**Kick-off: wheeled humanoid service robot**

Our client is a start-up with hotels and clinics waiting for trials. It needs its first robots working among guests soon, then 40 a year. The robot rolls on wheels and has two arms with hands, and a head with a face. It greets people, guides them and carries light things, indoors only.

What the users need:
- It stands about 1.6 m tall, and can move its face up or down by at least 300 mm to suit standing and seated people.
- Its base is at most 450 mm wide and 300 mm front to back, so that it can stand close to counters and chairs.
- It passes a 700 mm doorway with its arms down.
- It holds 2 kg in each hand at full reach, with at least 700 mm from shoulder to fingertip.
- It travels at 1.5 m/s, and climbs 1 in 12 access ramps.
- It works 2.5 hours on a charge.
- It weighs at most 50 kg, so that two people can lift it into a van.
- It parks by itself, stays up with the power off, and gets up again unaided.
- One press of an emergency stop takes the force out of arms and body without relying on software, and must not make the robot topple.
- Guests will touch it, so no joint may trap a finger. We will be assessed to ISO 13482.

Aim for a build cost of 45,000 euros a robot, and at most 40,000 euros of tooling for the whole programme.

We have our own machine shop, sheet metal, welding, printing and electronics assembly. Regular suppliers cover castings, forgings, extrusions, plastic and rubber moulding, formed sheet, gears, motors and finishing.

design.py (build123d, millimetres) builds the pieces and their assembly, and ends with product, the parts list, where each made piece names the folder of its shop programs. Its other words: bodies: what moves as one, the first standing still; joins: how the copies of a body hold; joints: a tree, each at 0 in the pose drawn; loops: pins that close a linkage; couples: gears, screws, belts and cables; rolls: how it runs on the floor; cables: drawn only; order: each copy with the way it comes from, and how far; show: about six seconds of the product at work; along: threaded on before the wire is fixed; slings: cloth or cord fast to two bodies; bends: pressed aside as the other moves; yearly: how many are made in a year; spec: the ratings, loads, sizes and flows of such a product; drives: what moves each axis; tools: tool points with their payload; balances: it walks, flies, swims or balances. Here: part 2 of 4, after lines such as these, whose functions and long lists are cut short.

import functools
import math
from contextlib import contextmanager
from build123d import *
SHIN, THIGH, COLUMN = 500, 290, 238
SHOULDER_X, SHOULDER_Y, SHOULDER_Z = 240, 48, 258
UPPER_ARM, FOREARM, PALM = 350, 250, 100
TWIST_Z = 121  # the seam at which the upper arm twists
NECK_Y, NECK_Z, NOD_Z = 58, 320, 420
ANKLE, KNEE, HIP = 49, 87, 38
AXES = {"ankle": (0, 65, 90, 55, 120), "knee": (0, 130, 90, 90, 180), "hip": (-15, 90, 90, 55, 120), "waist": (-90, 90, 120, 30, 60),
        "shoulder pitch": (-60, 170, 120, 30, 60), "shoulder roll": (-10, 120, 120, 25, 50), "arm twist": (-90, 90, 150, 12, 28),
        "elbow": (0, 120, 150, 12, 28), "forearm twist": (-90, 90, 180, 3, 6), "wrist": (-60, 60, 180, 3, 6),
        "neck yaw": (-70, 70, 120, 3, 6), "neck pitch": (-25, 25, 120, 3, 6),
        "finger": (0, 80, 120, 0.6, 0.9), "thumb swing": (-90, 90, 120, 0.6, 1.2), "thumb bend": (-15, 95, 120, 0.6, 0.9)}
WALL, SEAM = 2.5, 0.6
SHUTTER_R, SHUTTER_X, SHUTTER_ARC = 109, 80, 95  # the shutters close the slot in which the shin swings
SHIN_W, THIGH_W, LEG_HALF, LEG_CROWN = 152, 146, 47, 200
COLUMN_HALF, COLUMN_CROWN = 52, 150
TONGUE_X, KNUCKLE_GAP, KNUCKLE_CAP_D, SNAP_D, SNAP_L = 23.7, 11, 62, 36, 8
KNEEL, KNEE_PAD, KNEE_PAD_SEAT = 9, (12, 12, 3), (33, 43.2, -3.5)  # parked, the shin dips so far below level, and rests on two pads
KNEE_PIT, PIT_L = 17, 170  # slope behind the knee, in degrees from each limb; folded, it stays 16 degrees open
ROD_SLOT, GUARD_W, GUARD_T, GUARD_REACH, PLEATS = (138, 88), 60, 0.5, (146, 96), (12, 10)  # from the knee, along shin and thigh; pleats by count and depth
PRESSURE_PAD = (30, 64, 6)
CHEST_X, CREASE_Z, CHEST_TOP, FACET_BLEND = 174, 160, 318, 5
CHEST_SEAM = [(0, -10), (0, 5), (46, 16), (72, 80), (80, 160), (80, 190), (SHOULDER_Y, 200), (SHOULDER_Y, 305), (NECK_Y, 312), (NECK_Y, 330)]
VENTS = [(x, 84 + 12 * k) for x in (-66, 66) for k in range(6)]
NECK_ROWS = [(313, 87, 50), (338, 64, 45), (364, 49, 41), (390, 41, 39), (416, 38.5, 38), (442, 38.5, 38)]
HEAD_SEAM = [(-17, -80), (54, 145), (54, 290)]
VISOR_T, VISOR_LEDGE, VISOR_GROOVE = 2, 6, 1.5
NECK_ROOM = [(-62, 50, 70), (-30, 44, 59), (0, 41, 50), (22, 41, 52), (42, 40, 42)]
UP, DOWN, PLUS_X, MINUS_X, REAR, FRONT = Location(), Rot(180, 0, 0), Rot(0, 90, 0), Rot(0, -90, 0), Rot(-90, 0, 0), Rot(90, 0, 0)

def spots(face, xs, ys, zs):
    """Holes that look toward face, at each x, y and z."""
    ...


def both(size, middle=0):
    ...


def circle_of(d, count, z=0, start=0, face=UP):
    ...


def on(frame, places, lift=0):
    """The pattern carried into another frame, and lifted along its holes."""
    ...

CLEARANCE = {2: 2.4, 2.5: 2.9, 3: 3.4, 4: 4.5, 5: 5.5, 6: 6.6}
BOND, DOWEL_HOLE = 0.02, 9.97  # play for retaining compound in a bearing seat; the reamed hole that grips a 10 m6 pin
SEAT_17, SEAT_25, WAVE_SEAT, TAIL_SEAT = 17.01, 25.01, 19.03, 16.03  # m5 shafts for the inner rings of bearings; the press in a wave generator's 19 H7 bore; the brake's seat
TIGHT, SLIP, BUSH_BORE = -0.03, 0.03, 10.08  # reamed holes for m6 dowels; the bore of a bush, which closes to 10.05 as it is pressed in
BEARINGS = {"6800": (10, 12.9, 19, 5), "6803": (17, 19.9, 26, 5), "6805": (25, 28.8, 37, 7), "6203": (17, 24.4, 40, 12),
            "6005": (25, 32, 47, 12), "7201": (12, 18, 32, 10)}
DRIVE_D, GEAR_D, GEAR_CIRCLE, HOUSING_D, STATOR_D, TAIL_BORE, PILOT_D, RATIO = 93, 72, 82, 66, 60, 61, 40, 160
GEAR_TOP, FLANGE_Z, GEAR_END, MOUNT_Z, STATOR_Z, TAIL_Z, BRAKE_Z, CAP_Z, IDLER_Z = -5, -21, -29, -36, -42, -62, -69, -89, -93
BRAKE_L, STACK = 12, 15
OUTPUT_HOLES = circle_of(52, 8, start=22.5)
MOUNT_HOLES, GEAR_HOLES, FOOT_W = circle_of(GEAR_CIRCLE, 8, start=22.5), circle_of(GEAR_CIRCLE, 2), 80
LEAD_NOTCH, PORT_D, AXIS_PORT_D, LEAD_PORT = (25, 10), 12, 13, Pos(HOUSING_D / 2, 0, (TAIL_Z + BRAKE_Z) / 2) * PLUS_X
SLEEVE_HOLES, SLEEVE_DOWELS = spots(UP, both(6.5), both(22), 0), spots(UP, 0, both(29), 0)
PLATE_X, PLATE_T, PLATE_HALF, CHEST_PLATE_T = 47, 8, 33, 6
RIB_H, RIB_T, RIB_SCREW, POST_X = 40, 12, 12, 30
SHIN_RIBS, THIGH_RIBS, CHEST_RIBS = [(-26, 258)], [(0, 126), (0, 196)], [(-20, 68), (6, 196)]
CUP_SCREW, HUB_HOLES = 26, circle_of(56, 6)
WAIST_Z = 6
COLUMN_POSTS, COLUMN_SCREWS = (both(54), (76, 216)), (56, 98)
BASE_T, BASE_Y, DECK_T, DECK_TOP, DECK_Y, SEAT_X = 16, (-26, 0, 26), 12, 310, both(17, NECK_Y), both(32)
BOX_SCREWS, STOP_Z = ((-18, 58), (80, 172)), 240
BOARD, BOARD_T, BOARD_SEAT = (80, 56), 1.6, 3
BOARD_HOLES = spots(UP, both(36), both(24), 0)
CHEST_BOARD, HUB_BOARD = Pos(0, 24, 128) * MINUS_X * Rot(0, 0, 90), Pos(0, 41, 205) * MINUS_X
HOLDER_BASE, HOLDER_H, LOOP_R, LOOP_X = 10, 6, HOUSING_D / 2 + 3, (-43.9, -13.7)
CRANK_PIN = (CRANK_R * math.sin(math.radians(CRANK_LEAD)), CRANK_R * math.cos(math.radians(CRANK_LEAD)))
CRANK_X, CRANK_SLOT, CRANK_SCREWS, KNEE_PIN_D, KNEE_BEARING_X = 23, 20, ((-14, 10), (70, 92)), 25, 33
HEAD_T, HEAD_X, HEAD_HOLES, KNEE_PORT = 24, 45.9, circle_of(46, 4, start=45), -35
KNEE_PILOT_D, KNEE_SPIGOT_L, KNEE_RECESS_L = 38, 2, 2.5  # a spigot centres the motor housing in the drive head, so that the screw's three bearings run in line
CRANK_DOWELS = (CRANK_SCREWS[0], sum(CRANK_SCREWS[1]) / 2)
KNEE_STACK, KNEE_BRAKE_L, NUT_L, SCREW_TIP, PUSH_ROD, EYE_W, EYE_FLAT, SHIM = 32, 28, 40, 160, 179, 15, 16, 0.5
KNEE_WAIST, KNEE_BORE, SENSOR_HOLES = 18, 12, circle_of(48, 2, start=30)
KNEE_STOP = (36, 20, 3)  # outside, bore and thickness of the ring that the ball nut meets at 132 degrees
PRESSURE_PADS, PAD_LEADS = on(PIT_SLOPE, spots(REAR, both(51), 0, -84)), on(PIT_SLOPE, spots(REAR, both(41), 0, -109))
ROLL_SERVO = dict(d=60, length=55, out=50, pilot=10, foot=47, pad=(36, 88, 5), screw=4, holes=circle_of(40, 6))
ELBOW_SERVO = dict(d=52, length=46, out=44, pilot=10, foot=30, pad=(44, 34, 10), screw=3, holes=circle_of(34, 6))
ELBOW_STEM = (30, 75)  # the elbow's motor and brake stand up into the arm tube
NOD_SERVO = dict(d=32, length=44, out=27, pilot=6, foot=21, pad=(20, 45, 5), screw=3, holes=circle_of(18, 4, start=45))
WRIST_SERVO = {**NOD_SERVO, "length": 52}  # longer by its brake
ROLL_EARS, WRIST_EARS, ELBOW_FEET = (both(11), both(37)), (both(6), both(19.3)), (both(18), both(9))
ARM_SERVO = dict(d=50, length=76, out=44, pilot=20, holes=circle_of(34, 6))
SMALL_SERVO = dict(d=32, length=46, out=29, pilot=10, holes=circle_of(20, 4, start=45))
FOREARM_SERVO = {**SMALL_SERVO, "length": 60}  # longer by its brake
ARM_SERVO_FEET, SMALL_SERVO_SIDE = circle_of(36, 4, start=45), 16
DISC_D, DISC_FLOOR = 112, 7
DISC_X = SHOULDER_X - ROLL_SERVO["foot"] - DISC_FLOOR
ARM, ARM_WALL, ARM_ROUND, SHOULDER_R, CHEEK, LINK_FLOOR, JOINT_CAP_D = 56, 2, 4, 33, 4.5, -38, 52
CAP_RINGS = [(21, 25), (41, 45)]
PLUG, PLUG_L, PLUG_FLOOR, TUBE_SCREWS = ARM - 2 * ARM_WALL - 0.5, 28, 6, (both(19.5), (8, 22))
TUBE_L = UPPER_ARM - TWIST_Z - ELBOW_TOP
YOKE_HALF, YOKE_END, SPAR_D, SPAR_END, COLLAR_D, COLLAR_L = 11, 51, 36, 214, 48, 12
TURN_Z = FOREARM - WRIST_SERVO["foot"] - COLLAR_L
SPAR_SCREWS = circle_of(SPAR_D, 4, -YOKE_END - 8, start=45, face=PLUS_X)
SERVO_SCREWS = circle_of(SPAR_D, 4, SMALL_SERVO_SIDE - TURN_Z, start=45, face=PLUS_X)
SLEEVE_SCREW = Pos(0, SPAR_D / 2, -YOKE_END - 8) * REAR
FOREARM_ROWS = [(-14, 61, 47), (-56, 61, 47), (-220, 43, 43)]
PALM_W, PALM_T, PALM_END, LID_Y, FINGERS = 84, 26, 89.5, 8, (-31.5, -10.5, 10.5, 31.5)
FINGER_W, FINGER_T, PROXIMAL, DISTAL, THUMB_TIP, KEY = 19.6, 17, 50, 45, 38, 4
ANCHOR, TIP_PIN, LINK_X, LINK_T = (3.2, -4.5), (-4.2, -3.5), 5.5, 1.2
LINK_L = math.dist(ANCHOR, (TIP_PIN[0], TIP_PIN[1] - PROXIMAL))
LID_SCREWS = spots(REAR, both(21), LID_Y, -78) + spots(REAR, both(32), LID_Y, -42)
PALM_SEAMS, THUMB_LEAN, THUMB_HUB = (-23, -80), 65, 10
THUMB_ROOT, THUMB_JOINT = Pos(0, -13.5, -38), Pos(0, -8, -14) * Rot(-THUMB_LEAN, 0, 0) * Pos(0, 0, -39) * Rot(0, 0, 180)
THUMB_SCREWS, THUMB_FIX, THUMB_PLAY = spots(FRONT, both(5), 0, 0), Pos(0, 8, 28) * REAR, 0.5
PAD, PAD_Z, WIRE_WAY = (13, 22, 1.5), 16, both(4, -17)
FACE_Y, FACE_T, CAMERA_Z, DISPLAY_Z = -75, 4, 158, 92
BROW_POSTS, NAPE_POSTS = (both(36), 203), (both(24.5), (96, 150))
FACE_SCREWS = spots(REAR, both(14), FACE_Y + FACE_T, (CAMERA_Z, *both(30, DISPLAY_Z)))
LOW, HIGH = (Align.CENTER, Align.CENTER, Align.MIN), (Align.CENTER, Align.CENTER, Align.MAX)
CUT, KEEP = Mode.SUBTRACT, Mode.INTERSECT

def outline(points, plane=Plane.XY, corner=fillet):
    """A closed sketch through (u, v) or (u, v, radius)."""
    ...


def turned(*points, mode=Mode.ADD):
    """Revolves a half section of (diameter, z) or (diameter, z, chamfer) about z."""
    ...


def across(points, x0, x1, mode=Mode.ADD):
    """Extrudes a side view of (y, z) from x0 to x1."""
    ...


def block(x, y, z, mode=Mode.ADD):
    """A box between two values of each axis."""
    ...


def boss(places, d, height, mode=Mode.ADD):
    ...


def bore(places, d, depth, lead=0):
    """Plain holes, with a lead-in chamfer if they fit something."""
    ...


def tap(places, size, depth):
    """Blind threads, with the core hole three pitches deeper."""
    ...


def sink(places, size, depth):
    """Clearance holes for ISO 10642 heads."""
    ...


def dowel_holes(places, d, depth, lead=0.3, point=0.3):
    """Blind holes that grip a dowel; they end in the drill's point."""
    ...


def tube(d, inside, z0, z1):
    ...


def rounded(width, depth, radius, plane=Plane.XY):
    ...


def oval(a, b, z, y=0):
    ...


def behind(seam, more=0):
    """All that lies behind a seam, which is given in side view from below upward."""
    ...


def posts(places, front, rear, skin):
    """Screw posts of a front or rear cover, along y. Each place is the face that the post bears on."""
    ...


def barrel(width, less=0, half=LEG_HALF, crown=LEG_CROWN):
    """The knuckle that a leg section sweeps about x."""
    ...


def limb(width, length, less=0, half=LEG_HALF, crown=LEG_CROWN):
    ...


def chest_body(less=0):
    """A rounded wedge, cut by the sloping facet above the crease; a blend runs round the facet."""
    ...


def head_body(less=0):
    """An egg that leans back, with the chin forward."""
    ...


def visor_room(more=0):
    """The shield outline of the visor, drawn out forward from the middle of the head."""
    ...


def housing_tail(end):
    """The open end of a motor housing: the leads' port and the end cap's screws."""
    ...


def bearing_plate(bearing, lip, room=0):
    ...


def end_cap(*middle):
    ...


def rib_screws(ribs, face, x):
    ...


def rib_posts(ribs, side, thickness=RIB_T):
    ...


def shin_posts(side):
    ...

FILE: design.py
def make_knee_crank():
    x = CRANK_SLOT / 2
    with BuildPart() as part:
        across([(-22, 0), (22, 0), (35, 42, 13), (20, 62, 10), (20, 100), (-22, 100)], -CRANK_X, CRANK_X)
        Cylinder(22, 2 * CRANK_X, rotation=(0, 90, 0))
        across([(-22, 62), (15, 62), (20, 78), (20, 100), (-22, 100)], -PLATE_X, PLATE_X)
        Cylinder(15.5, 2 * KNEE_BEARING_X, rotation=(0, 90, 0))
        extrude(outline([(-x, -30), (x, -30), (x, 68, 7.5), (-x, 68, 7.5)], Plane.XZ), 50, both=True, mode=CUT)
        bore(Pos(KNEE_BEARING_X, 0, 0) * PLUS_X, KNEE_PIN_D, 2 * KNEE_BEARING_X, lead=0.5)
        bore(Pos(CRANK_X, *CRANK_PIN) * PLUS_X, DOWEL_HOLE, 2 * CRANK_X, lead=0.4)
        block(both(5), (-23, -13), (60, 100), CUT)
        tap(spots(PLUS_X, PLATE_X, *CRANK_SCREWS) + spots(MINUS_X, -PLATE_X, *CRANK_SCREWS), 6, 14)
        dowel_holes(spots(PLUS_X, PLATE_X, *CRANK_DOWELS) + spots(MINUS_X, -PLATE_X, *CRANK_DOWELS), 6, 10, point=0.18)
    return part.part


def make_knee_pin():
    """Waisted where the push rod passes it."""
    end, seat, tight = KNEE_BEARING_X + 12, SEAT_25, KNEE_PIN_D + 0.05
    half = [(KNEE_BORE, end), (seat, end, 0.8), (seat, KNEE_BEARING_X - 1), (tight, KNEE_BEARING_X - 1), (tight, CRANK_SLOT / 2, 0.5), (KNEE_WAIST, CRANK_SLOT / 2)]
    with BuildPart() as part:
        turned(*half, *((d, -z, *edge) for d, z, *edge in half[::-1]))
    return part.part


def make_knee_hub():
    depth = PLATE_X - KNEE_BEARING_X
    with BuildPart() as part:
        turned((47 + BOND, -depth, 0.5), (2 * PLATE_HALF, -depth, 0.5), (2 * PLATE_HALF, 0), (PILOT_D - 0.03, 0), (PILOT_D - 0.03, 4, 0.5), (35, 4), (35, 12 - depth), (47 + BOND, 12 - depth))
        bore(HUB_HOLES, 4, depth)
    return part.part


def make_knee_magnet():
    with BuildPart() as part:
        turned((0, -8), (KNEE_BORE - 0.04, -8, 0.4), (KNEE_BORE - 0.04, 0), (16, 0), (16, 3.5), (0, 3.5))
    return part.part


def make_knee_angle_sensor():
    """It reads the magnet on the knee pin across a gap of 1."""
    with BuildPart() as part:
        turned((0, -5.5), (30, -5.5, 0.5), (30, 4), (0, 4))
        with BuildSketch():
            SlotCenterPoint((0, 0), SENSOR_HOLES[0].position, 9)
        extrude(amount=2)
        boss(SENSOR_HOLES, CLEARANCE[3], 2, CUT)
    return part.part


def make_knee_drive_head():
    """It takes the screw's thrust, and swings on two trunnion pins."""
    z = HEAD_T / 2
    with BuildPart() as part:
        extrude(outline([(HEAD_X, -12), (HEAD_X, 12), (16, 30, 20), (-16, 30, 20), (-HEAD_X, 12), (-HEAD_X, -12), (-16, -30, 20), (16, -30, 20)]), z, both=True)
        bore(Pos(0, 0, -z) * DOWN, KNEE_PILOT_D, KNEE_RECESS_L, lead=0.5)
        bore(Pos(0, 0, KNEE_RECESS_L - z) * DOWN, 32 + BOND, 20 + SHIM - KNEE_RECESS_L, lead=0.5)
        bore(Pos(0, 0, z), 26, HEAD_T)
        bore(on(Pos(0, 0, z), HEAD_HOLES), CLEARANCE[4], HEAD_T)
        pins = [Pos(HEAD_X, 0, 0) * PLUS_X, Pos(-HEAD_X, 0, 0) * MINUS_X]
        dowel_holes(pins, 10, 17, lead=0.4)
    return part.part


def make_knee_stop_ring():
    """It lies on the drive head, and stops the ball nut just past the knee's range."""
    outside, inside, thickness = KNEE_STOP
    with BuildPart() as part:
        tube(outside, inside, 0, thickness)
    return part.part


KNEE_TAIL, KNEE_STATOR_Z = CAP_Z - KNEE_BRAKE_L + BRAKE_L, TAIL_Z + KNEE_STACK + 5


def make_knee_motor_housing():
    """Inside its spigot, its face clamps the thrust bearings' outer rings."""
    top = -HEAD_T / 2
    spigot = [(33, top), (33, top + KNEE_SPIGOT_L), (KNEE_PILOT_D - 0.03, top + KNEE_SPIGOT_L, 0.3), (KNEE_PILOT_D - 0.03, top)]
    with BuildPart() as part:
        turned((26, top), *spigot, (HOUSING_D - 0.04, top, 0.5), (HOUSING_D - 0.04, KNEE_TAIL, 0.5), (TAIL_BORE, KNEE_TAIL, 0.5), (TAIL_BORE, TAIL_Z), (STATOR_D, TAIL_Z), (STATOR_D, KNEE_STATOR_Z),
               (57, KNEE_STATOR_Z), (57, top - 8), (26, top - 8))
        bore(on(Pos(0, 0, top) * Rot(0, 0, -KNEE_PORT), HEAD_HOLES), 4, 8)
        housing_tail(KNEE_TAIL)
    return part.part


def make_knee_bearing_plate():
    return bearing_plate("6800", 17)


def make_knee_end_cap():
    return end_cap((0, 0), (0, -3))


def shim(d):
    """Its thickness is chosen on fitting, to preload a pair of angular contact bearings."""
    with BuildPart() as part:
        tube(d - 0.1, d - 10, 0, SHIM)
    return part.part


def make_ball_screw():
    with BuildPart() as part:
        turned((0, KNEE_TAIL + 4.5), (10, KNEE_TAIL + 4.5, 0.4), (10, KNEE_STATOR_Z + 1), (12, KNEE_STATOR_Z + 1), (12, 8), (16, 8), (16, SCREW_TIP, 0.8), (0, SCREW_TIP))
    return part.part


def make_ball_nut():
    """Its nose is threaded M26 x 1.5."""
    with BuildPart() as part:
        turned((16.06, -NUT_L), (30, -NUT_L, 0.5), (30, 0), (26, 0), (26, 10, 0.8), (16.06, 10))
    return part.part


def make_push_rod():
    """Its rigid eye turns on the crank pin, and so keeps the ball nut from turning."""
    end = PUSH_ROD + 12
    with BuildPart() as part:
        turned((26, 0), (31, 0, 0.5), (31, 20, 2), (20, 20), (20, 112), (19, 114), (19, end, 1.5), (4, end), (0, end - 3.46), (0, 107), (17, 107), (17, 17), (24.5, 17), (24.5, 12.5), (26, 12.5))
        for side in (1, -1):
            block((side * EYE_W / 2, side * 12), both(12), (PUSH_ROD - EYE_FLAT, end), CUT)
        bore(Pos(EYE_W / 2, 0, PUSH_ROD) * PLUS_X, 12, EYE_W)
    return part.part


def make_rod_bush():
    with BuildPart() as part:
        turned((BUSH_BORE, 0, 0.3), (12.04, 0, 0.3), (12.04, EYE_W - 1, 0.3), (BUSH_BORE, EYE_W - 1, 0.3))
    return part.part


def make_trunnion_bush():
    with BuildPart() as part:
        turned((BUSH_BORE, -1, 0.3), (18, -1), (18, 0), (12.04, 0), (12.04, PLATE_T, 0.3), (BUSH_BORE, PLATE_T))
    return part.part


def make_knee_rotor():
    with BuildPart() as part:
        turned((10.04, KNEE_STATOR_Z + 1), (37, KNEE_STATOR_Z + 1), (37, TAIL_Z + 4), (12.5, TAIL_Z + 4), (12.5, TAIL_Z), (10.04, TAIL_Z))
    return part.part


def knuckle(width, window, *shape, rim=0):
    """An outer knuckle: a cup over a side plate's end, with a window toward its limb, and a solid rim of this width."""
    x, seat = width / 2, spots(PLUS_X, PLATE_X + PLATE_T, both(CUP_SCREW), 0)
    with BuildPart() as part:
        add(barrel(width, 0, *shape))
        add(barrel(width, WALL, *shape), mode=CUT)
        if rim:
            with Locations(Pos(TONGUE_X, 0, 0) * PLUS_X):
                Cone(LEG_HALF - 2.7, LEG_HALF - 4.8, rim, align=LOW)
                Cylinder(PLATE_HALF + 0.4, rim, align=LOW, mode=CUT)
        block((-x - 1, TONGUE_X + SEAM), both(60), both(60), CUT)
        block((0, PLATE_X + PLATE_T + 4), both(window), (-60, 0), CUT)
        boss(Pos(x - SNAP_L, 0, 0) * PLUS_X, SNAP_D + 2 * WALL, SNAP_L - 1)
        boss(seat, 9, x - 1 - PLATE_X - PLATE_T)
        boss(seat, CLEARANCE[3], 30, CUT)
        boss(on(UP, seat, 3), 6.2, 30, CUT)
        bore(Pos(x, 0, 0) * PLUS_X, SNAP_D, SNAP_L, lead=0.5)
    return part.part


KNEE_PAD_AT = Rot(-KNEEL, 0, 0) * Pos(KNEE_PAD_SEAT[0], -KNEE_PAD_SEAT[1], KNEE_PAD_SEAT[2]) * FRONT


def make_knee_knuckle():
    """Parked, the robot kneels on a pad in the rim, which passes the weight to the knee's hub. It has a seat at front and back, so that it suits either side."""
    with BuildPart() as part:
        add(knuckle(SHIN_W, 20, rim=17))
        seat = KNEE_PAD_AT * rounded(KNEE_PAD[0] + 0.6, KNEE_PAD[1] + 0.6, 2.3)
        for face in (seat, mirror(seat, Plane.XZ, mode=Mode.PRIVATE)):
            extrude(face, 5, dir=(0, face.center().Y, abs(face.center().Y) * math.tan(math.radians(KNEEL))), mode=CUT)
    return part.part


def make_knee_pad():
    with BuildPart() as part:
        extrude(rounded(*KNEE_PAD[:2], 2), KNEE_PAD[2])
    return part.part


def make_hip_knuckle():
    """It has the column's section, and so clears the reducer's flange and screws."""
    return knuckle(THIGH_W, PLATE_HALF + 0.6, COLUMN_HALF, COLUMN_CROWN)


def make_knuckle_cap():
    """It snaps into its knuckle on four arms, whose barbs slope back at 35 degrees; a blade in either notch under its rim prises it off."""
    tip = -SNAP_L - 4
    with BuildPart() as part:
        turned((0, 3.5), (44, 3.5, 1), (44, 1.2), (47, 1.2), (47, 2.6), (KNUCKLE_CAP_D, 2.6, 1.2), (KNUCKLE_CAP_D, 0), (SNAP_D - 0.6, 0),
               (SNAP_D - 0.6, 0.4 - SNAP_L), (SNAP_D + 1.2, -0.9 - SNAP_L), (SNAP_D - 0.8, tip), (SNAP_D - 3, tip), (SNAP_D - 3, 0), (0, 0))
        with Locations(*circle_of(SNAP_D - 2, 4, 0)):
            Box(8, 16, -tip, align=HIGH, mode=CUT)
        with Locations(*circle_of(KNUCKLE_CAP_D, 2)):
            Box(8, 8, 1, align=LOW, mode=CUT)
    return part.part


def pit(z, way, less=0):
    """Side view of the room that the folded knee needs behind a limb."""
    # The side walls end at this slope too, so that no edges pass each other as the knee folds
    slope, drop = math.radians(KNEE_PIT), less / math.cos(math.radians(KNEE_PIT))
    return [(-drop, z), (PIT_L * math.tan(slope) - drop, z + way * PIT_L), (80, z + way * PIT_L), (80, z)]


def make_knee_bellows():
    """It lies over the slots of both rear covers, and is stuck to their slopes."""
    x, (count, depth), slopes = GUARD_W / 2, PLEATS, (KNEE_PIT - 90, 90 - KNEE - KNEE_PIT)
    ends = lambda less: [Vector(reach - less, 0).rotate(Axis.Z, slope) for reach, slope in zip(GUARD_REACH, slopes)]
    shin, thigh = ends(0)
    out = (thigh - shin).normalized().rotate(Axis.Z, -90)
    folds = [shin + (thigh - shin) * k / (2 * count) + out * depth * (k % 2) for k in range(2 * count + 1)]
    apex = Vector(2 * GUARD_T, 0).rotate(Axis.Z, sum(slopes) / 2)
    with BuildPart() as room:
        across([(0, 0), *((p.X, p.Y) for p in (fold - out * 2 * GUARD_T for fold in folds))], *both(x - GUARD_T))
        across([(p.X, p.Y) for p in (apex, apex + 2 * shin, apex + 2 * thigh)], *both(x), KEEP)
    with BuildPart() as part:
        across([(0, 0), *((p.X, p.Y) for p in folds)], -x, x)
        add(room.part, mode=CUT)
        for end, side in zip(ends(6), (1, -1)):
            lip = end.normalized().rotate(Axis.Z, 90 * side)
            across([(p.X, p.Y) for p in (-lip, end - lip, end + lip, lip)], *both(TONGUE_X + SEAM), CUT)
        Cylinder(LEG_HALF, 2 * GUARD_W, rotation=(0, 90, 0), mode=CUT)
    return part.part


def make_pressure_pad():
    with BuildPart() as part:
        extrude(rounded(*PRESSURE_PAD[:2], 4), PRESSURE_PAD[2])
        fillet(part.edges().group_by(Axis.Z)[-1], 2)
    return part.part


@functools.cache
def shin_skin():
    with BuildPart() as room:
        add(limb(SHIN_W, SHIN, WALL))
        across(pit(SHIN, -1, WALL), *both(SHIN_W), CUT)
    with BuildPart() as skin:
        add(limb(SHIN_W, SHIN - KNUCKLE_GAP))
        across(pit(SHIN, -1), *both(SHIN_W), CUT)
        add(room.part, mode=CUT)
        add(Pos(0, 0, SHIN) * barrel(SHIN_W, -SEAM), mode=CUT)
        Cylinder(SHUTTER_R + 0.3, 2 * SHIN_W, rotation=(0, 90, 0), mode=CUT)
        block(both(SHIN_W), (0, 60), (SHIN - 35, SHIN), CUT)
        for side in (1, -1):
            block((side * (PLATE_X - SEAM), side * (PLATE_X + PLATE_T + SEAM)), (0, 60), (SHIN - 48, SHIN), CUT)
        block(both(TONGUE_X + SEAM), (0, 60), (SHIN - 72, SHIN), CUT)
        block(both(12), (0, 60), (SHIN - ROD_SLOT[0], SHIN), CUT)
        bore(PAD_LEADS, 5, WALL + 1)
    return skin.part


def leg_cover(skin, width, length, places, hollow, side):
    """The rear cover lies between the front cover's side walls, and takes their corners behind the upper knuckle."""
    gap = 0.4 * (side > 0)
    with BuildPart() as rear:
        block(both(width / 2 - WALL - gap), (0, 60), (-10, length))
        block(both(width), (0, 60), (length - 35 + gap, length))
    with BuildPart() as room:
        add(limb(width, length, 1))
        across(hollow, -width, width, CUT)
    with BuildPart() as part:
        add(skin)
        add(rear.part, mode=KEEP if side > 0 else CUT)
        posts(places, 11 * (side < 0), side > 0, room.part)
    return part.part


def make_shin_front_cover():
    return leg_cover(shin_skin(), SHIN_W, SHIN, shin_posts(-1), pit(SHIN, -1, 1), -1)


def make_shin_rear_cover():
    return leg_cover(shin_skin(), SHIN_W, SHIN, shin_posts(1), pit(SHIN, -1, 1), 1)


@functools.cache
def thigh_skin():
    with BuildPart() as room:
        add(limb(THIGH_W, THIGH, WALL))
        across(pit(0, 1, WALL), *both(THIGH_W), CUT)
    with BuildPart() as skin:
        add(limb(THIGH_W, THIGH - KNUCKLE_GAP))
        across(pit(0, 1), *both(THIGH_W), CUT)
        add(room.part, mode=CUT)
        add(Pos(0, 0, THIGH) * barrel(SHIN_W, -SEAM, COLUMN_HALF, COLUMN_CROWN), mode=CUT)
        with BuildPart(mode=CUT):
            add(barrel(SHIN_W, -SEAM))
            block(both(SHIN_W), both(60), (-1, KNUCKLE_GAP))
            block(both(TONGUE_X), (-70, -20), both(70), CUT)
        block(both(THIGH_W), (0, 60), (0, 35), CUT)
        block(both(TONGUE_X + SEAM), (0, 60), (0, 79), CUT)
        block(both(10), (0, 60), (0, ROD_SLOT[1]), CUT)
        block(both(TONGUE_X + SEAM), (-60, 0), (THIGH - COLUMN_HALF - 1, THIGH), CUT)
        block(both(TONGUE_X + SEAM), (0, 60), (THIGH - 28, THIGH), CUT)
    return skin.part


def make_thigh_front_cover():
    floor = Rot(AXES["knee"][1] - KNEEL, 0, 0) * FRONT
    with BuildPart() as hollow:
        add(barrel(THIGH_W, WALL))
        boss(floor * Pos(0, 0, KNEE_PAD_SEAT[1] - WALL), 90, 10, CUT)
    with BuildPart() as tongue:
        add(barrel(THIGH_W))
        boss(floor * Pos(0, 0, KNEE_PAD_SEAT[1]), 90, 10, CUT)  # its end is flat, and stays off the floor when the robot kneels
        add(hollow.part, mode=CUT)
        across([(0, 0), (-70, 0), (-70, -70), (70, -70), (70, -46)], -TONGUE_X, TONGUE_X, KEEP)
        block(both(11), (5.5, 70), both(70), CUT)
    with BuildPart() as seam:  # the line over the knuckles runs on across the tongue
        block(both(TONGUE_X + 1), (-60, 0), (KNUCKLE_GAP - SEAM, KNUCKLE_GAP))
        add(limb(THIGH_W, THIGH, SEAM), mode=CUT)
    with BuildPart() as part:
        add(leg_cover(thigh_skin(), THIGH_W, THIGH, rib_posts(THIGH_RIBS, -1), pit(0, 1, 1), -1))
        add(tongue.part)
        add(seam.part, mode=CUT)
    return part.part


def make_thigh_rear_cover():
    return leg_cover(thigh_skin(), THIGH_W, THIGH, rib_posts(THIGH_RIBS, 1), pit(0, 1, 1), 1)


def column_body(less=0):
    return limb(THIGH_W, COLUMN - 1 - less, less, COLUMN_HALF, COLUMN_CROWN)


def column_cover(side):
    """Its tongue runs down between the hip knuckles; beside it the edge clears the thigh through its whole swing."""
    with BuildPart() as tongue:
        add(barrel(THIGH_W, 0, COLUMN_HALF, COLUMN_CROWN))
        add(barrel(THIGH_W, WALL, COLUMN_HALF, COLUMN_CROWN), mode=CUT)
        block(both(TONGUE_X), both(60), (-60, 0), KEEP)
    with BuildPart() as part:
        add(column_body())
        add(column_body(WALL), mode=CUT)
        with BuildPart(mode=CUT):  # the edge stands higher beside the tongue, so that the hip folds
            add(barrel(SHIN_W, -SEAM, COLUMN_HALF, COLUMN_CROWN))
            if side < 0:
                add(FRONT * limb(SHIN_W, 70, -SEAM))
            block(both(SHIN_W), both(60), (-1, 22))
            block(both(TONGUE_X), both(80), both(80), CUT)
        add(tongue.part)
        bore(Pos(0, 0, COLUMN), GEAR_D + 1.2, 6)
        block(both(SHIN_W), (-side * 60, side * SEAM / 2), (-60, COLUMN), CUT)
        posts(spots(REAR if side > 0 else FRONT, COLUMN_POSTS[0], 0, COLUMN_POSTS[1]), 16 * (side < 0), side > 0, column_body(1))
        if side > 0:
            lugs = spots(REAR, 0, FOOT_W / 2, COLUMN_SCREWS)
            posts(lugs, 0, True, column_body(1))
            boss(lugs, CLEARANCE[4], WALL, CUT)
    return part.part


def make_column_front_cover():
    return column_cover(-1)


def make_column_rear_cover():
    return column_cover(1)


# ---------------------------------------------------------------- Chest, neck and head


def make_chest_base():
    with BuildPart() as part:
        block(both(PLATE_X), both(36), (0, BASE_T))
        bore(DOWN, PILOT_D, BASE_T, lead=0.5)
        bore(on(Pos(0, 0, BASE_T), OUTPUT_HOLES), CLEARANCE[4], BASE_T)
        bore(on(Pos(0, 0, BASE_T), OUTPUT_HOLES), 8, BASE_T - PLATE_T)
        tap(spots(PLUS_X, PLATE_X, BASE_Y, BASE_T / 2) + spots(MINUS_X, -PLATE_X, BASE_Y, BASE_T / 2), 5, 12)
    return part.part


SHOULDER_SEAT = Pos(0, SHOULDER_Y, SHOULDER_Z) * PLUS_X


def make_chest_plate():
    t = CHEST_PLATE_T
    with BuildPart() as part:
        across([(-36, WAIST_Z), (36, WAIST_Z), (70, 70, 20), (70, 200, 20), (86, 236, 20), (86, DECK_TOP - 3), (80, DECK_TOP), (32, DECK_TOP), (10, 260, 20), (-28, 182, 20), (-36, 70, 20)], 0, t)
        bore(spots(PLUS_X, t, BASE_Y, WAIST_Z + BASE_T / 2) + spots(PLUS_X, t, DECK_Y, DECK_TOP - DECK_T / 2) + rib_screws(CHEST_RIBS, PLUS_X, t), CLEARANCE[5], t)
        bore(on(SHOULDER_SEAT, SLEEVE_HOLES, t), 5, t)
        bore(on(SHOULDER_SEAT, SLEEVE_DOWELS, t), 4 + TIGHT, t)
        bore(SHOULDER_SEAT * Pos(0, 0, t), AXIS_PORT_D, t)
        bore(on(CHEST_BOARD, BOARD_HOLES) + on(HUB_BOARD, BOARD_HOLES) + spots(MINUS_X, 0, BOX_SCREWS[0], BOX_SCREWS[1][1]) + spots(MINUS_X, 0, BOX_SCREWS[0][1], BOX_SCREWS[1][0]), 3, t)
        bore(spots(PLUS_X, t, 16, 62), 48, t)
        bore(spots(PLUS_X, t, 38, 198), 36, t)
    return part.part


def make_neck_deck():
    with BuildPart() as part:
        block(both(PLATE_X), both(26), (-DECK_T, 0))
        bore(UP, SMALL_SERVO["d"], DECK_T, lead=0.5)
        bore([Pos(0, 26, -DECK_T / 2) * REAR, Pos(0, -26, -DECK_T / 2) * FRONT], CLEARANCE[3], 12)
        bore(spots(UP, SEAT_X, 0, 0), 3, DECK_T)
        for face, x in zip((MINUS_X, PLUS_X), both(PLATE_X)):
            tap(spots(face, x, [y - NECK_Y for y in DECK_Y], -DECK_T / 2), 5, 12)
    return part.part


BACK_PANEL = {"Stop button": Pos(0, 123, STOP_Z) * REAR, "Main switch": Pos(0, 120, 162) * Rot(-8, 0, 0) * REAR,
              "Brake release button": Pos(0, 110.5, 116) * Rot(-15, 0, 0) * REAR, "Rear range sensor": Pos(0, 84, 38) * Rot(-25, 0, 0) * REAR}


@functools.cache
def chest_skin():
    a, b = NECK_ROWS[0][1:]
    with BuildPart() as skin:
        add(chest_body())
        for face in (PLUS_X, MINUS_X):
            boss(Pos(0, SHOULDER_Y, SHOULDER_Z) * face * Pos(0, 0, CHEST_X - 22), DISC_D - 4, 22.4)
        add(chest_body(WALL), mode=CUT)
        boss(Pos(-200, SHOULDER_Y, SHOULDER_Z) * PLUS_X, DRIVE_D + 3, 400, CUT)
        boss(Pos(0, 0, -1), GEAR_D + 3, 8, CUT)
        extrude(oval(a + SEAM, b + SEAM, DECK_TOP - 3, NECK_Y), 20, mode=CUT)
    return skin.part


def make_chest_front_shell():
    with BuildPart() as part:
        add(chest_skin())
        add(behind(CHEST_SEAM, SEAM), mode=CUT)
        posts(rib_posts(CHEST_RIBS, -1), 14, False, chest_body(1))
    return part.part


def make_chest_rear_shell():
    with BuildPart() as ribs:  # they take a blow on the stop button to the upper posts
        for x, z in zip(both(POST_X), both(22, STOP_Z)):
            block(both(1.5, x), (106, 130), (CHEST_RIBS[1][1], STOP_Z + 40))
            block(both(POST_X), (106, 130), both(1.5, z))
        add(chest_body(1), mode=KEEP)
    with BuildPart() as part:
        add(chest_skin())
        add(behind(CHEST_SEAM), mode=KEEP)
        add(ribs.part)
        posts(rib_posts(CHEST_RIBS, 1), 0, True, chest_body(1))
        boss([place * DOWN for place in BACK_PANEL.values()], 32, 6)
        bore(list(BACK_PANEL.values()), 22.3, 8, lead=0.5)
        for x, z in VENTS:
            extrude(rounded(44, 4, 1.9, Plane((x, 70, z), x_dir=(1, 0, 0), z_dir=(0, 1, 0))), 60, mode=CUT)
    return part.part


def equipment_box(height):
    """A finned case on a base with ears; it stands out along x."""
    (y0, y1), (z0, z1), t = *BOX_SCREWS, math.copysign(3, height)
    with BuildPart() as part:
        block((0, t), (y0 - 5, y1 + 5), (z0 + 8, z1 + 5))
        block((0, t), (y1 - 5, y1 + 5), (z0 - 5, z1))
        block((t, height), (y0 - 5, y1 + 5), (z0 + 8, z1 - 6))
        for y in range(y0, y1, 8):
            block((height - 3 * t, height), (y, y + 4), (z0, z1), CUT)
        bore(spots(PLUS_X, 3, BOX_SCREWS[0], z1) + spots(PLUS_X, 3, y1, z0), CLEARANCE[3], 6)
    return part.part


def panel_part(d, depth, head_d, head):
    with BuildPart() as part:
        turned((0, -depth), (d, -depth, 0.8), (d, 0), (head_d, 0), (head_d, head, min(head / 2, 3)), (0, head))
    return part.part


def make_main_switch():
    with BuildPart() as part:
        add(panel_part(22, 30, 30, 6))
        extrude(rounded(8, 28, 3, Plane.XY.offset(3)), 15)
    return part.part


def panel_nut(d):
    with BuildPart() as part:
        with BuildSketch():
            RegularPolygon(d / 2 + 1.5, 6, major_radius=False)
            Circle(d / 2, mode=CUT)
        extrude(amount=3)
    return part.part


def make_neck_seat():
    z, a, b = NECK_ROWS[0]
    with BuildPart() as part:
        extrude(oval(a, b, DECK_TOP), z - DECK_TOP)
        loft([oval(a - 3.2, b - 2.8, z), oval(a - 8.4, b - 3.9, z + 5)])
        extrude(oval(a - 11, b - 6.5, z), 6, mode=CUT)
        bore(Pos(0, 0, z), SMALL_SERVO["d"] + 1, 3)
        bore(spots(UP, SEAT_X, 0, z), CLEARANCE[3], 3)
        bore(Pos(0, 33, z), 13, 3)
    return part.part


def neck_body(less=0):
    with BuildPart() as body:
        loft([oval(a - less * (1.2 if a > 50 else 1), b - less, z) for z, a, b in NECK_ROWS])
    return body.part


def make_neck_sleeve():
    with BuildPart() as part:
        add(neck_body())
        add(neck_body(WALL), mode=CUT)
    return part.part

def collar(length):
    """It joins a small twist servo's output to a small hinge servo's foot."""
    with BuildPart() as part:
        turned((SMALL_SERVO["pilot"], 0, 0.4), (31, 0, 0.5), (31, length - 7), (COLLAR_D, length - 7, 1), (COLLAR_D, length, 1.5), (26.4, length, 0.4), (26.4, 4), (SMALL_SERVO["pilot"], 4))
        bore(on(Pos(0, 0, 4), SMALL_SERVO["holes"]), CLEARANCE[3], 4)
        bore(spots(UP, *WRIST_EARS, length), 3, 7)
    return part.part


def make_neck_post():
    return collar(NOD_Z - NECK_Z - NOD_SERVO["foot"])


def small_fork(servo):
    """Holes in a printed fork for a small hinge servo: a pin in each cheek, and the output's screws."""
    x = servo["length"] / 2 + 5
    bore([Pos(x, 0, 0) * PLUS_X, Pos(-x, 0, 0) * MINUS_X], servo["pilot"] + 0.1, 5)
    sink(on(Pos(x, 0, 0) * PLUS_X, servo["holes"]), 3, 5)


def make_head_carrier():
    x, back = NOD_SERVO["length"] / 2, FACE_Y + FACE_T
    with BuildPart() as part:
        for x0 in (x, -x - 5):
            across([(-11, 0), (11, 0), (11, 60, 20), (40, 88), (40, 158), (back, 190), (back, 56), (-11, 34, 10)], x0, x0 + 5)
            across([(22, 100, 10), (22, 146, 10), (back + 14, 170, 10), (back + 14, 76, 10), (-6, 66, 10)], x0, x0 + 5, CUT)
            boss(Pos(x0, 0, 0) * PLUS_X, 28, 5)
        block(both(x), both(10), (36, 44))
        extrude(outline([(-30, 52, 6), (30, 52, 6), (44, 180, 20), (44, 211, 6), (-44, 211, 6), (-44, 180, 20)], Plane.XZ.offset(-back)), FACE_T, dir=(0, -1, 0))
        small_fork(NOD_SERVO)
        bore(FACE_SCREWS, CLEARANCE[3], FACE_T)
        bore(spots(REAR, 0, back, (CAMERA_Z, DISPLAY_Z)), 14, FACE_T)
        bore(spots(REAR, BROW_POSTS[0], back, BROW_POSTS[1]), 4, FACE_T)
        nape = spots(REAR, NAPE_POSTS[0], 40, NAPE_POSTS[1])
        boss(on(UP, nape, -18), 9, 18)
        bore(nape, 2.7, 16)
    return part.part


def neck_opening():
    """The room that the neck takes as the head nods."""
    loft([oval(a, b, z) for z, a, b in NECK_ROOM], ruled=True, mode=CUT)


def make_head_shell():
    """The visor is bonded into a rebate, flush with the shell; a groove runs round it."""
    with BuildPart() as part:
        add(head_body())
        add(behind(HEAD_SEAM, SEAM), mode=CUT)
        neck_opening()
        add(visor_room(SEAM / 2) - head_body(VISOR_T + 0.1), mode=CUT)
        add(visor_room(-VISOR_LEDGE), mode=CUT)
        add(head_body(2 * VISOR_T), mode=CUT)
        posts(spots(FRONT, BROW_POSTS[0], FACE_Y, BROW_POSTS[1]), 14, False, head_body(2))
    return part.part


def make_head_rear_shell():
    with BuildPart() as part:
        add(head_body())
        add(behind(HEAD_SEAM), mode=KEEP)
        neck_opening()
        add(head_body(WALL), mode=CUT)
        posts(spots(REAR, NAPE_POSTS[0], 40, NAPE_POSTS[1]), 0, True, head_body(1.2))
    return part.part


def make_visor_window():
    with BuildPart() as part:
        add(head_body())
        add(visor_room(SEAM / 2 - VISOR_GROOVE), mode=KEEP)
        add(head_body(VISOR_T), mode=CUT)
    return part.part


def make_depth_camera():
    with BuildPart() as part:
        extrude(rounded(90, 25, 12, Plane.XZ), 25)
        bore(spots(FRONT, (-30, -10, 12, 30), -25, 0), 9, 1)
        bore(spots(REAR, both(14), 0, 0), 3, 8)
    return part.part


def make_camera_hood():
    """It reaches from the camera to the visor, and keeps the display's light from the lenses."""
    rows = [(15, 90.4, 25.4), (26, 90.4, 25.4), (56, 124, 31)]
    with BuildPart() as part:
        for wall, mode in ((1.2, Mode.ADD), (0, CUT)):
            loft([rounded(w + 2 * wall, h + 2 * wall, 12 + wall, Plane((0, FACE_Y - y, CAMERA_Z), x_dir=(1, 0, 0), z_dir=(0, -1, 0))) for y, w, h in rows], ruled=True, mode=mode)
        add(head_body(VISOR_T + 0.8), mode=KEEP)
    return part.part


def make_face_display():
    with BuildPart() as part:
        extrude(rounded(58, 88, 4, Plane.XZ), 10)
        bore(spots(REAR, both(14), 0, both(30)), 3, 8)
    return part.part


# ---------------------------------------------------------------- Arms


def hinge_case(d, length, out, pilot, foot, pad, **_):
    """A servo on a foot: the output at +x, an idler bearing at -x."""
    x = length / 2
    with BuildPart() as part:
        boss(Pos(0.3 - x, 0, 0) * PLUS_X, d, length - 0.8)
        chamfer(part.edges().filter_by(GeomType.CIRCLE), 0.8)
        block(both(pad[0] / 2), both(min(pad[1], 0.6 * d) / 2), (0, foot))
        extrude(rounded(pad[0], pad[1], 4, Plane.XY.offset(foot)), -pad[2])
        bore(Pos(x, 0, 0) * PLUS_X, out + 0.06, 10.05)
        bore(Pos(-x, 0, 0) * MINUS_X, pilot + 0.06, 7)
    return part.part


def hinge_output(length, out, pilot, screw, holes, **_):
    face = Pos(length / 2, 0, 0) * PLUS_X
    with BuildPart() as part:
        boss(face * DOWN, out, 10)
        bore(face, pilot + 0.06, 7)
        bore(on(face, holes), screw, 9)
    return part.part


def make_roll_servo_case():
    with BuildPart() as part:
        add(hinge_case(**ROLL_SERVO))
        bore(spots(UP, *ROLL_EARS, ROLL_SERVO["foot"]), CLEARANCE[4], 5)
    return part.part


def make_elbow_servo_case():
    with BuildPart() as part:
        add(hinge_case(**ELBOW_SERVO))
        boss(Pos(0, 0, ELBOW_SERVO["foot"]), ELBOW_STEM[0] - 0.1, ELBOW_STEM[1])
        bore(spots(UP, *ELBOW_FEET, ELBOW_SERVO["foot"]), 4, 7.5)
    return part.part


def small_hinge_case(servo):
    with BuildPart() as part:
        add(hinge_case(**servo))
        bore(spots(UP, *WRIST_EARS, servo["foot"]), CLEARANCE[3], 5)
    return part.part


def twist_case(d, length, out, **_):
    """A hollow servo: z = 0 is its output face."""
    with BuildPart() as part:
        turned((8, -length), (d - 0.05, -length, 0.8), (d - 0.05, -0.8), (out + 0.06, -0.8), (out + 0.06, -10.05), (8, -10.05))
    return part.part


def twist_output(out, pilot, holes, **_):
    with BuildPart() as part:
        turned((7, -10), (out, -10), (out, 0), (pilot - 0.03, 0), (pilot - 0.03, 2, 0.4), (7, 2))
        bore(holes, 3, 8)
    return part.part


ARM_SERVO_BACK = on(Pos(0, 0, -ARM_SERVO["length"]) * DOWN, ARM_SERVO_FEET)
SMALL_SERVO_HOLES = circle_of(SMALL_SERVO["d"], 4, -SMALL_SERVO_SIDE, face=PLUS_X)


def make_twist_servo_case():
    with BuildPart() as part:
        add(twist_case(**ARM_SERVO))
        bore(ARM_SERVO_BACK, 4, 7)
    return part.part


def small_twist_case(servo):
    with BuildPart() as part:
        add(twist_case(**servo))
        bore(SMALL_SERVO_HOLES, 3, 7)
    return part.part


def make_shoulder_disc():
    skirt = CHEST_X + 1 - DISC_X
    with BuildPart() as part:
        turned((PILOT_D, 0, 0.5), (DISC_D - 8, 0), (DISC_D - 8, skirt), (DISC_D, skirt, 0.5), (DISC_D, 13, 2.5), (DISC_D - 12, 13, 0.5), (DISC_D - 12, DISC_FLOOR), (PILOT_D, DISC_FLOOR))
        sink(on(Pos(0, 0, DISC_FLOOR), OUTPUT_HOLES), 4, DISC_FLOOR)
        bore(spots(UP, *ROLL_EARS[::-1], DISC_FLOOR), 4, DISC_FLOOR)
    return part.part


def make_shoulder_link():
    """A fork round the roll servo, open toward the chest at -x; the twist servo goes in from below."""
    # Its top swells to the servo's length
    r, a, inner, end = SHOULDER_R, ARM / 2, ROLL_SERVO["length"] / 2, 0.6 - TWIST_Z
    y, seat = inner + CHEEK, ARM_SERVO["length"] - TWIST_Z
    with BuildPart() as part:
        extrude(outline([(r, 0), (r, LINK_FLOOR - 2), (a, end), (-a, end), (-a, 0)], Plane.XZ), y, both=True)
        Cylinder(r, 2 * y, rotation=(90, 0, 0))
        fillet(part.edges().filter_by(Axis.Y).sort_by_distance((-a, 0, -17))[0], 10)
        across([(y, r + 1), (y, LINK_FLOOR - 2), (a, end), (-a, end), (-y, LINK_FLOOR - 2), (-y, r + 1)], -40, 40, KEEP)
        across([(inner, 40), (inner, LINK_FLOOR, 7.5), (-inner, LINK_FLOOR, 7.5), (-inner, 40)], -40, r - 2.5, CUT)
        across([(inner, 40), (inner, 5, 7.5), (-inner, 5, 7.5), (-inner, 40)], -40, 40, CUT)
        bore(Pos(0, 0, end) * DOWN, ARM_SERVO["d"], seat - end, lead=0.5)
        bore(on(Pos(0, 0, LINK_FLOOR), ARM_SERVO_FEET), CLEARANCE[4], 8)
        bore(Pos(0, 0, LINK_FLOOR), 12, 8)
        bore([Pos(0, -y, 0) * FRONT, Pos(0, y, 0) * REAR], ROLL_SERVO["pilot"], CHEEK, lead=0.4)
        sink(on(Pos(0, -y, 0) * FRONT, ROLL_SERVO["holes"]), 4, CHEEK)
    return part.part


def make_joint_cap():
    """Its pin is pressed through the fork's cheek, and centres the fork on the servo."""
    with BuildPart() as part:
        turned((0, -10), (9.99, -10, 0.5), (9.99, -CHEEK), (10.04, -CHEEK), (10.04, 0), (JOINT_CAP_D, 0), (JOINT_CAP_D, 3, 1.2), (0, 3))
        for inside, outside in CAP_RINGS:
            turned((inside, 1.8), (outside, 1.8), (outside, 3), (inside, 3), mode=CUT)
        bore(Pos(0, 0, 3), 4, 13)  # an M4 screw in this thread jacks the cap off
    return part.part


def tube_spigot():
    """A spigot for the arm tube, from z = 0 up. Screws clamp the tube's rear wall on it; the other walls have play."""
    rear = ARM / 2 - ARM_WALL
    extrude(rounded(PLUG, PLUG, ARM_ROUND - ARM_WALL + 0.5, Plane((0, rear - PLUG / 2, 0))), PLUG_L)
    tap(spots(REAR, TUBE_SCREWS[0], rear, TUBE_SCREWS[1]), 4, 7.5)


def make_arm_plug():
    with BuildPart() as part:
        tube_spigot()
        bore(Pos(0, 0, PLUG_L), 44, PLUG_L - PLUG_FLOOR)
        bore(DOWN, ARM_SERVO["pilot"], PLUG_FLOOR, lead=0.4)
        bore(on(Pos(0, 0, PLUG_FLOOR), ARM_SERVO["holes"]), CLEARANCE[3], PLUG_FLOOR)
    return part.part


def make_arm_tube():
    with BuildPart() as part:
        extrude(rounded(ARM, ARM, ARM_ROUND), TUBE_L)
        extrude(rounded(ARM - 2 * ARM_WALL, ARM - 2 * ARM_WALL, ARM_ROUND - ARM_WALL), TUBE_L, mode=CUT)
        bore(spots(REAR, TUBE_SCREWS[0], ARM / 2, [*TUBE_SCREWS[1], *(TUBE_L - z for z in TUBE_SCREWS[1])]), CLEARANCE[4], ARM_WALL)
    return part.part


def make_elbow_block():
    """It closes the arm tube, with a lip over the front of the elbow servo."""
    with BuildPart() as part:
        tube_spigot()
        extrude(rounded(ARM, ARM, ARM_ROUND), -3)
        block(both(20), (-ARM / 2, 3.2 - ARM / 2), (-22, -3))
        bore(spots(UP, *ELBOW_FEET, 3), CLEARANCE[4], PLUG_FLOOR)
        bore(spots(UP, *ELBOW_FEET, PLUG_L), 8, PLUG_L - 3)
        bore(Pos(0, 0, PLUG_L), ELBOW_STEM[0] + 0.4, PLUG_L + 3)
    return part.part


def make_elbow_yoke():
    inner = ELBOW_SERVO["length"] / 2
    x = inner + CHEEK
    with BuildPart() as part:
        half = [(YOKE_HALF, 0), (YOKE_HALF, 3 - YOKE_END, 7.5), (19, 3 - YOKE_END), (19, -YOKE_END)]
        across(half + [(-p[0], *p[1:]) for p in half[::-1]], -x, x)
        Cylinder(JOINT_CAP_D / 2, 2 * x, rotation=(0, 90, 0))
        fillet(part.edges().filter_by(Axis.X).filter_by_position(Axis.Z, -25, -22), 7.5)
        extrude(outline([(inner, 30), (inner, 10 - YOKE_END, 7.5), (-inner, 10 - YOKE_END, 7.5), (-inner, 30)], Plane.XZ), 30, both=True, mode=CUT)
        boss(Pos(0, 0, -YOKE_END) * DOWN, SPAR_D - 4.1, 16)
        bore(Pos(0, 0, 10 - YOKE_END), 10, 26)
        bore([Pos(x, 0, 0) * PLUS_X, Pos(-x, 0, 0) * MINUS_X], ELBOW_SERVO["pilot"], CHEEK, lead=0.4)
        sink(on(Pos(x, 0, 0) * PLUS_X, ELBOW_SERVO["holes"]), 3, CHEEK)
        tap(on(UP, SPAR_SCREWS + [SLEEVE_SCREW], -2), 3, 7)
    return part.part


def make_forearm_spar():
    """A tube, bored at its ends for the yoke's spigot and the twist servo."""
    seat, spigot, servo = SMALL_SERVO["d"], -YOKE_END - 17, FOREARM_SERVO["length"] + 1 - TURN_Z
    with BuildPart() as part:
        turned((SPAR_D, -SPAR_END), (SPAR_D, -YOKE_END), (seat, -YOKE_END, 0.4), (seat, spigot), (SPAR_D - 5, spigot), (SPAR_D - 5, servo), (seat, servo), (seat, -SPAR_END, 0.4))
        bore(SPAR_SCREWS + SERVO_SCREWS + [SLEEVE_SCREW], CLEARANCE[3], 3)
    return part.part


def make_forearm_cover():
    """Its side walls pass outside the upper arm."""
    top, depth = FOREARM_ROWS[0][1] / 2 - 2, FOREARM_ROWS[1][2] / 2
    with BuildPart() as part:
        loft([rounded(w, d, 3, Plane.XY.offset(z)) for z, w, d in FOREARM_ROWS], ruled=True)
        loft([rounded(w - 4, d - 4, 1, Plane.XY.offset(z)) for z, w, d in FOREARM_ROWS], ruled=True, mode=CUT)
        extrude(rounded(41, 41, 2, Plane.XY.offset(-SPAR_END)), 5)
        bore(Pos(0, 0, 5 - SPAR_END), SPAR_D + 0.4, 5, lead=1)
        Cylinder(JOINT_CAP_D / 2 + SEAM, 80, rotation=(0, 90, 0), mode=CUT)
        block(both(top), (-30, 0), (-48, 0), CUT)  # the front is cut back so that the elbow folds
        boss(SLEEVE_SCREW * Pos(0, 0, 0.05), 11, depth - SPAR_D / 2 - 1)
        boss(SLEEVE_SCREW, CLEARANCE[3], 10, CUT)
        boss(SLEEVE_SCREW * Pos(0, 0, 2.5), 6.4, 10, CUT)
    return part.part


def make_wrist_collar():
    return collar(COLLAR_L)


# ---------------------------------------------------------------- Hands


def palm_outline(less=0, top=0):
    x, heel = PALM_W / 2 - less, WRIST_SERVO["length"] / 2 + 5 - less
    half = [(heel, top), (x, -30 - less, 4), (x, less - PALM_END)] if not less else [(heel + 7, top), (x, -30 - less), (x, less - PALM_END)]
    return outline(half + [(-p[0], *p[1:]) for p in half[::-1]], Plane.XZ)


def make_palm():
    x, t = WRIST_SERVO["length"] / 2, PALM_T / 2
    with BuildPart() as part:
        extrude(palm_outline(), t, both=True)
        chamfer([e for e in part.edges() if abs(e.center().Y) > t - 0.1 and abs(e.center().X) > x], 2)
        Cylinder(t + 1, 2 * x + 10, rotation=(0, 90, 0))
        bore(Pos(x + 15, 0, 0) * PLUS_X, 2 * t + 2, 10)
        bore(Pos(-x - 15, 0, 0) * MINUS_X, 2 * t + 2, 10)
        block(both(x), both(20), (-18, 20), CUT)
        small_fork(WRIST_SERVO)
        extrude(Pos(0, LID_Y, 0) * palm_outline(3.2, -21), 6, dir=(0, 1, 0), mode=CUT)
        for finger in FINGERS:
            block(both(7.1, finger), (-8, t), (13.9 - PALM, 37.1 - PALM), CUT)
            block(both(5.2, finger), (-7.1, t), (-PALM, 14 - PALM), CUT)
        block((-10.1, 26.1), (-10.5, t), both(10.1, THUMB_ROOT.position.Z), CUT)
        bore(THUMB_ROOT * FRONT, 16.6, 4)
        block(both(37), (-1, t), (-64, -51), CUT)
        block(WIRE_WAY, (-9, t), (-61, -17), CUT)
        block((-3, 20), (-1, t), (-52, -47), CUT)
        for z in PALM_SEAMS:
            block(both(PALM_W), (-t, SEAM - t), both(SEAM, z), CUT)
        for side in (1, -1):
            block((side * (PALM_W / 2 - SEAM), side * PALM_W), both(SEAM, 4), (-PALM, -26), CUT)
        bore(LID_SCREWS, 1.7, 9)
    return part.part


def make_palm_lid():
    with BuildPart() as part:
        extrude(Pos(0, LID_Y, 0) * palm_outline(3.5, -21.3), PALM_T / 2 - LID_Y, dir=(0, 1, 0))
        block(WIRE_WAY, (LID_Y, LID_Y + 2.4), (-48, -26), CUT)  # room for the slack of the wrist's wires
        boss(LID_SCREWS, 2.6, 6, CUT)
        boss(on(UP, LID_SCREWS, 2.5), 4.8, 6, CUT)
    return part.part


def make_finger_servo_case():
    """A worm servo with a square-bored hub, and a stud for the finger's link."""
    with BuildPart() as part:
        Cylinder(7, 10, rotation=(0, 90, 0))
        block(both(5), both(7), (0, 14))
        block(both(7), both(8), (14, 37))
        boss(Pos(5, *ANCHOR) * PLUS_X, 2, 2)
        bore(Pos(5, 0, 0) * PLUS_X, 2 * KEY + 0.06, 10)
        bore(THUMB_FIX, 2, 5)
    return part.part


def make_finger_servo_hub():
    with BuildPart() as part:
        Cylinder(KEY, 10, rotation=(0, 90, 0))
        Box(10, KEY - 0.02, KEY - 0.02, mode=CUT)
    return part.part


def make_drive_key():
    with BuildPart() as part:
        Box(19, KEY, KEY)
    return part.part


def make_thumb_servo_case():
    with BuildPart() as part:
        block((-10, 26), (3, 21.5), both(10))
        boss(REAR, 16.06, 7.05, CUT)
        boss(REAR, 4, 22, CUT)  # the thumb's wires pass through it, and leave by a groove in its back
        block(both(2), (16.5, 22), (-10, 0), CUT)
    return part.part


def make_thumb_servo_output():
    with BuildPart() as part:
        boss(REAR, 16, 7)
        bore(FRONT, 4, 7)
        bore(THUMB_SCREWS, 2.5, 5.5)
    return part.part


def knuckle_fork():
    """The root of a finger: it straddles its servo and the link, and takes the square key."""
    block((-5.3, 7.3), both(10), (-9, 10), CUT)
    Box(2 * FINGER_W, KEY + 0.1, KEY + 0.1, mode=CUT)


def make_proximal_phalanx():
    r = FINGER_T / 2
    with BuildPart() as part:
        with BuildSketch(Plane.YZ):
            with Locations((0, -PROXIMAL / 2)):
                SlotCenterToCenter(PROXIMAL, FINGER_T, rotation=90)
        extrude(amount=FINGER_W / 2, both=True)
        chamfer(part.edges().filter_by(Axis.X, reverse=True), 1)
        knuckle_fork()
        block((-5.3, 7.3), both(10), (-PROXIMAL - 10, 9 - PROXIMAL), CUT)
        block((5, 7.3), (-10, r - 1.8), (-PROXIMAL, 0), CUT)
        bore(Pos(FINGER_W / 2, 0, -PROXIMAL) * PLUS_X, 3 + SLIP, FINGER_W)
    return part.part


def fingertip(length, root):
    r = FINGER_T / 2
    with BuildPart() as tip:
        across([(-r, root), (r, root), (r, 22 - length, 20), (0, -length, 5), (-r, -length, 3)], -FINGER_W / 2, FINGER_W / 2)
        chamfer([e for e in tip.edges().filter_by(Axis.X, reverse=True) if e.center().Z < root - 0.1], 1)
    return tip.part


def make_distal_phalanx():
    with BuildPart() as part:
        add(fingertip(DISTAL, -9.2))
        Cylinder(7.5, 10, rotation=(0, 90, 0))
        block(both(5), both(7.5), (-10, 0))
        bore(Pos(5, 0, 0) * PLUS_X, 3 + SLIP, 10)
        bore(Pos(5, *TIP_PIN) * PLUS_X, 2 + SLIP, 10)
    return part.part


def make_finger_link():
    with BuildPart() as part:
        with BuildSketch():
            with Locations((LINK_L / 2, 0)):
                Rectangle(LINK_L, 3)
            with Locations((0, 0), (LINK_L, 0)):
                Circle(2.4)
                Circle(1 + SLIP / 2, mode=CUT)
        extrude(amount=LINK_T)
    return part.part


def make_thumb_base():
    """A thick hub on the servo's output, and a sleeve that leans out from it. The bend servo slides in with play, and its screw draws it against one wall."""
    socket, width, depth = THUMB_JOINT * Pos(0, -THUMB_PLAY / 2, 10.5), 14 + THUMB_PLAY, 16 + THUMB_PLAY
    with BuildPart() as part:
        extrude(THUMB_JOINT * rounded(20, 21, 2.5, Plane.XY.offset(10.5)), 29)
        boss(FRONT, 26, THUMB_HUB)
        across([(0, 0), (0, -20), (-5, -22), (-17, -8), (-THUMB_HUB, 0)], -9.5, 9.5)
        extrude(socket * rounded(width, depth, 0.01), 26.5, mode=CUT)
        loft([socket * rounded(width + 1, depth + 1, 0.5), socket * rounded(width, depth, 0.01, Plane.XY.offset(0.5))], mode=CUT)
        boss(THUMB_SCREWS, CLEARANCE[2.5], 5, CUT)
        boss(on(UP, THUMB_SCREWS, 4), 5, 20, CUT)
        boss(THUMB_JOINT * THUMB_FIX, CLEARANCE[2], 5, CUT)
        across([(0, 1.6), (-8, 1.6), (-8, -5), (-13, -9.5), (-10, -15), (0, -11)], *both(1.6), CUT)  # a way for the wires
    return part.part


def make_thumb_tip():
    with BuildPart() as part:
        add(fingertip(THUMB_TIP, 0))
        Cylinder(FINGER_T / 2, FINGER_W, rotation=(0, 90, 0))
        knuckle_fork()
    return part.part


def make_finger_pad():
    with BuildPart() as part:
        extrude(rounded(PAD[0], PAD[1], 4), PAD[2])
    return part.part


# ---------------------------------------------------------------- Boards and standard parts


def make_board():
    with BuildPart() as part:
        extrude(rounded(*BOARD, 3), BOARD_T)
        boss(BOARD_HOLES, 3.2, BOARD_T, CUT)
    return part.part


def make_board_frame():
    with BuildPart() as part:
        extrude(rounded(*BOARD, 3), BOARD_SEAT)
        extrude(rounded(BOARD[0] - 6, BOARD[1] - 18, 2), BOARD_SEAT, mode=CUT)
        extrude(rounded(BOARD[0] - 18, BOARD[1] - 6, 2), BOARD_SEAT, mode=CUT)
        boss(BOARD_HOLES, 3.4, BOARD_SEAT, CUT)
    return part.part


def make_thermal_pad():
    """The board squeezes it by a seventh."""
    with BuildPart() as part:
        Box(50, 30, BOARD_SEAT + 0.5, align=LOW)
    return part.part


def make_cable_holder():
    """A self-adhesive mount with its tie; the cable runs along y."""
    with BuildPart() as part:
        Box(HOLDER_BASE, HOLDER_BASE, 1.5, align=LOW)
        block(both(2), both(1.25), (0, HOLDER_H))
        boss(Pos(0, 1.25, HOLDER_H) * FRONT, 7.2, 2.5)
        bore(Pos(0, 1.25, HOLDER_H) * REAR, 5.2, 2.5)
    return part.part


def bearing_ring(number, outer, track=False):
    """track draws the row of balls in the inner ring's raceway, which holds a sliding outer ring."""
    inside, shoulder, d, width = BEARINGS[number]
    with BuildPart() as part:
        tube(*((d, shoulder + 0.1) if outer else (shoulder, inside)), 0, width)
        if track:
            root, half = (shoulder - 0.8, 0.7) if outer else (shoulder - 0.9, 0.75)
            turned((root, width / 2 - half), (shoulder + 1, width / 2 - half), (shoulder + 1, width / 2 + half), (root, width / 2 + half), mode=Mode.ADD if outer else CUT)
    return part.part


def screw_shape(size):
    """A screw by its standard and size, as "ISO4762 M4x16"."""
    standard, thread = size.split()
    d, length = map(float, thread.lstrip("M").split("x"))
    tip = [(0, -length), (0.76 * d, -length), (d, 0.12 * d - length)]
    with BuildPart() as part:
        if standard == "ISO4762":
            head = {2: 3.8, 2.5: 4.5, 3: 5.5, 4: 7, 5: 8.5, 6: 10}[d]
            turned(*tip, (d, 0), (head, 0), (head, d, 0.1 * d), (0, d))
        elif standard == "ISO7380":
            turned(*tip, (d, 0), (1.9 * d, 0), (1.9 * d, 0.08 * d), (1.6 * d, 0.3 * d), (0.8 * d, 0.55 * d), (0, 0.55 * d))
        elif standard == "ISO10642":
            turned(*tip, (d, -0.62 * d), (2.24 * d, 0), (0, 0))
        else:
            turned((0, -length), (0.2 * d, -length), (d, 0.8 * d - length), (d, 0), (1.89 * d, 0), (1.89 * d, 0.48 * d), (1.28 * d, 0.83 * d), (0, 0.83 * d))
        top = {"ISO4762": d, "ISO7380": 0.55 * d, "ISO10642": 0}.get(standard, 0.83 * d)
        with BuildSketch(Plane.XY.offset(top)):
            RegularPolygon((0.4 if standard == "ISO4762" else 0.32) * d, 6, major_radius=False)
        extrude(amount=-0.45 * d, mode=CUT)
    return part.part


def dowel(d, length):
    with BuildPart() as part:
        turned((0, 0), (d, 0, 0.1 * d), (d, length, 0.1 * d), (0, length))
    return part.part


def thin_nut(d, flats):
    with BuildPart() as part:
        with BuildSketch():
            RegularPolygon(flats / 2, 6, major_radius=False)
            Circle(d / 2, mode=CUT)
        extrude(amount=d / 2)
        turned((0, 0), (flats, 0), (flats + 3, 1.2), (flats + 3, d / 2 - 1.2), (flats, d / 2), (0, d / 2), mode=KEEP)
    return part.part
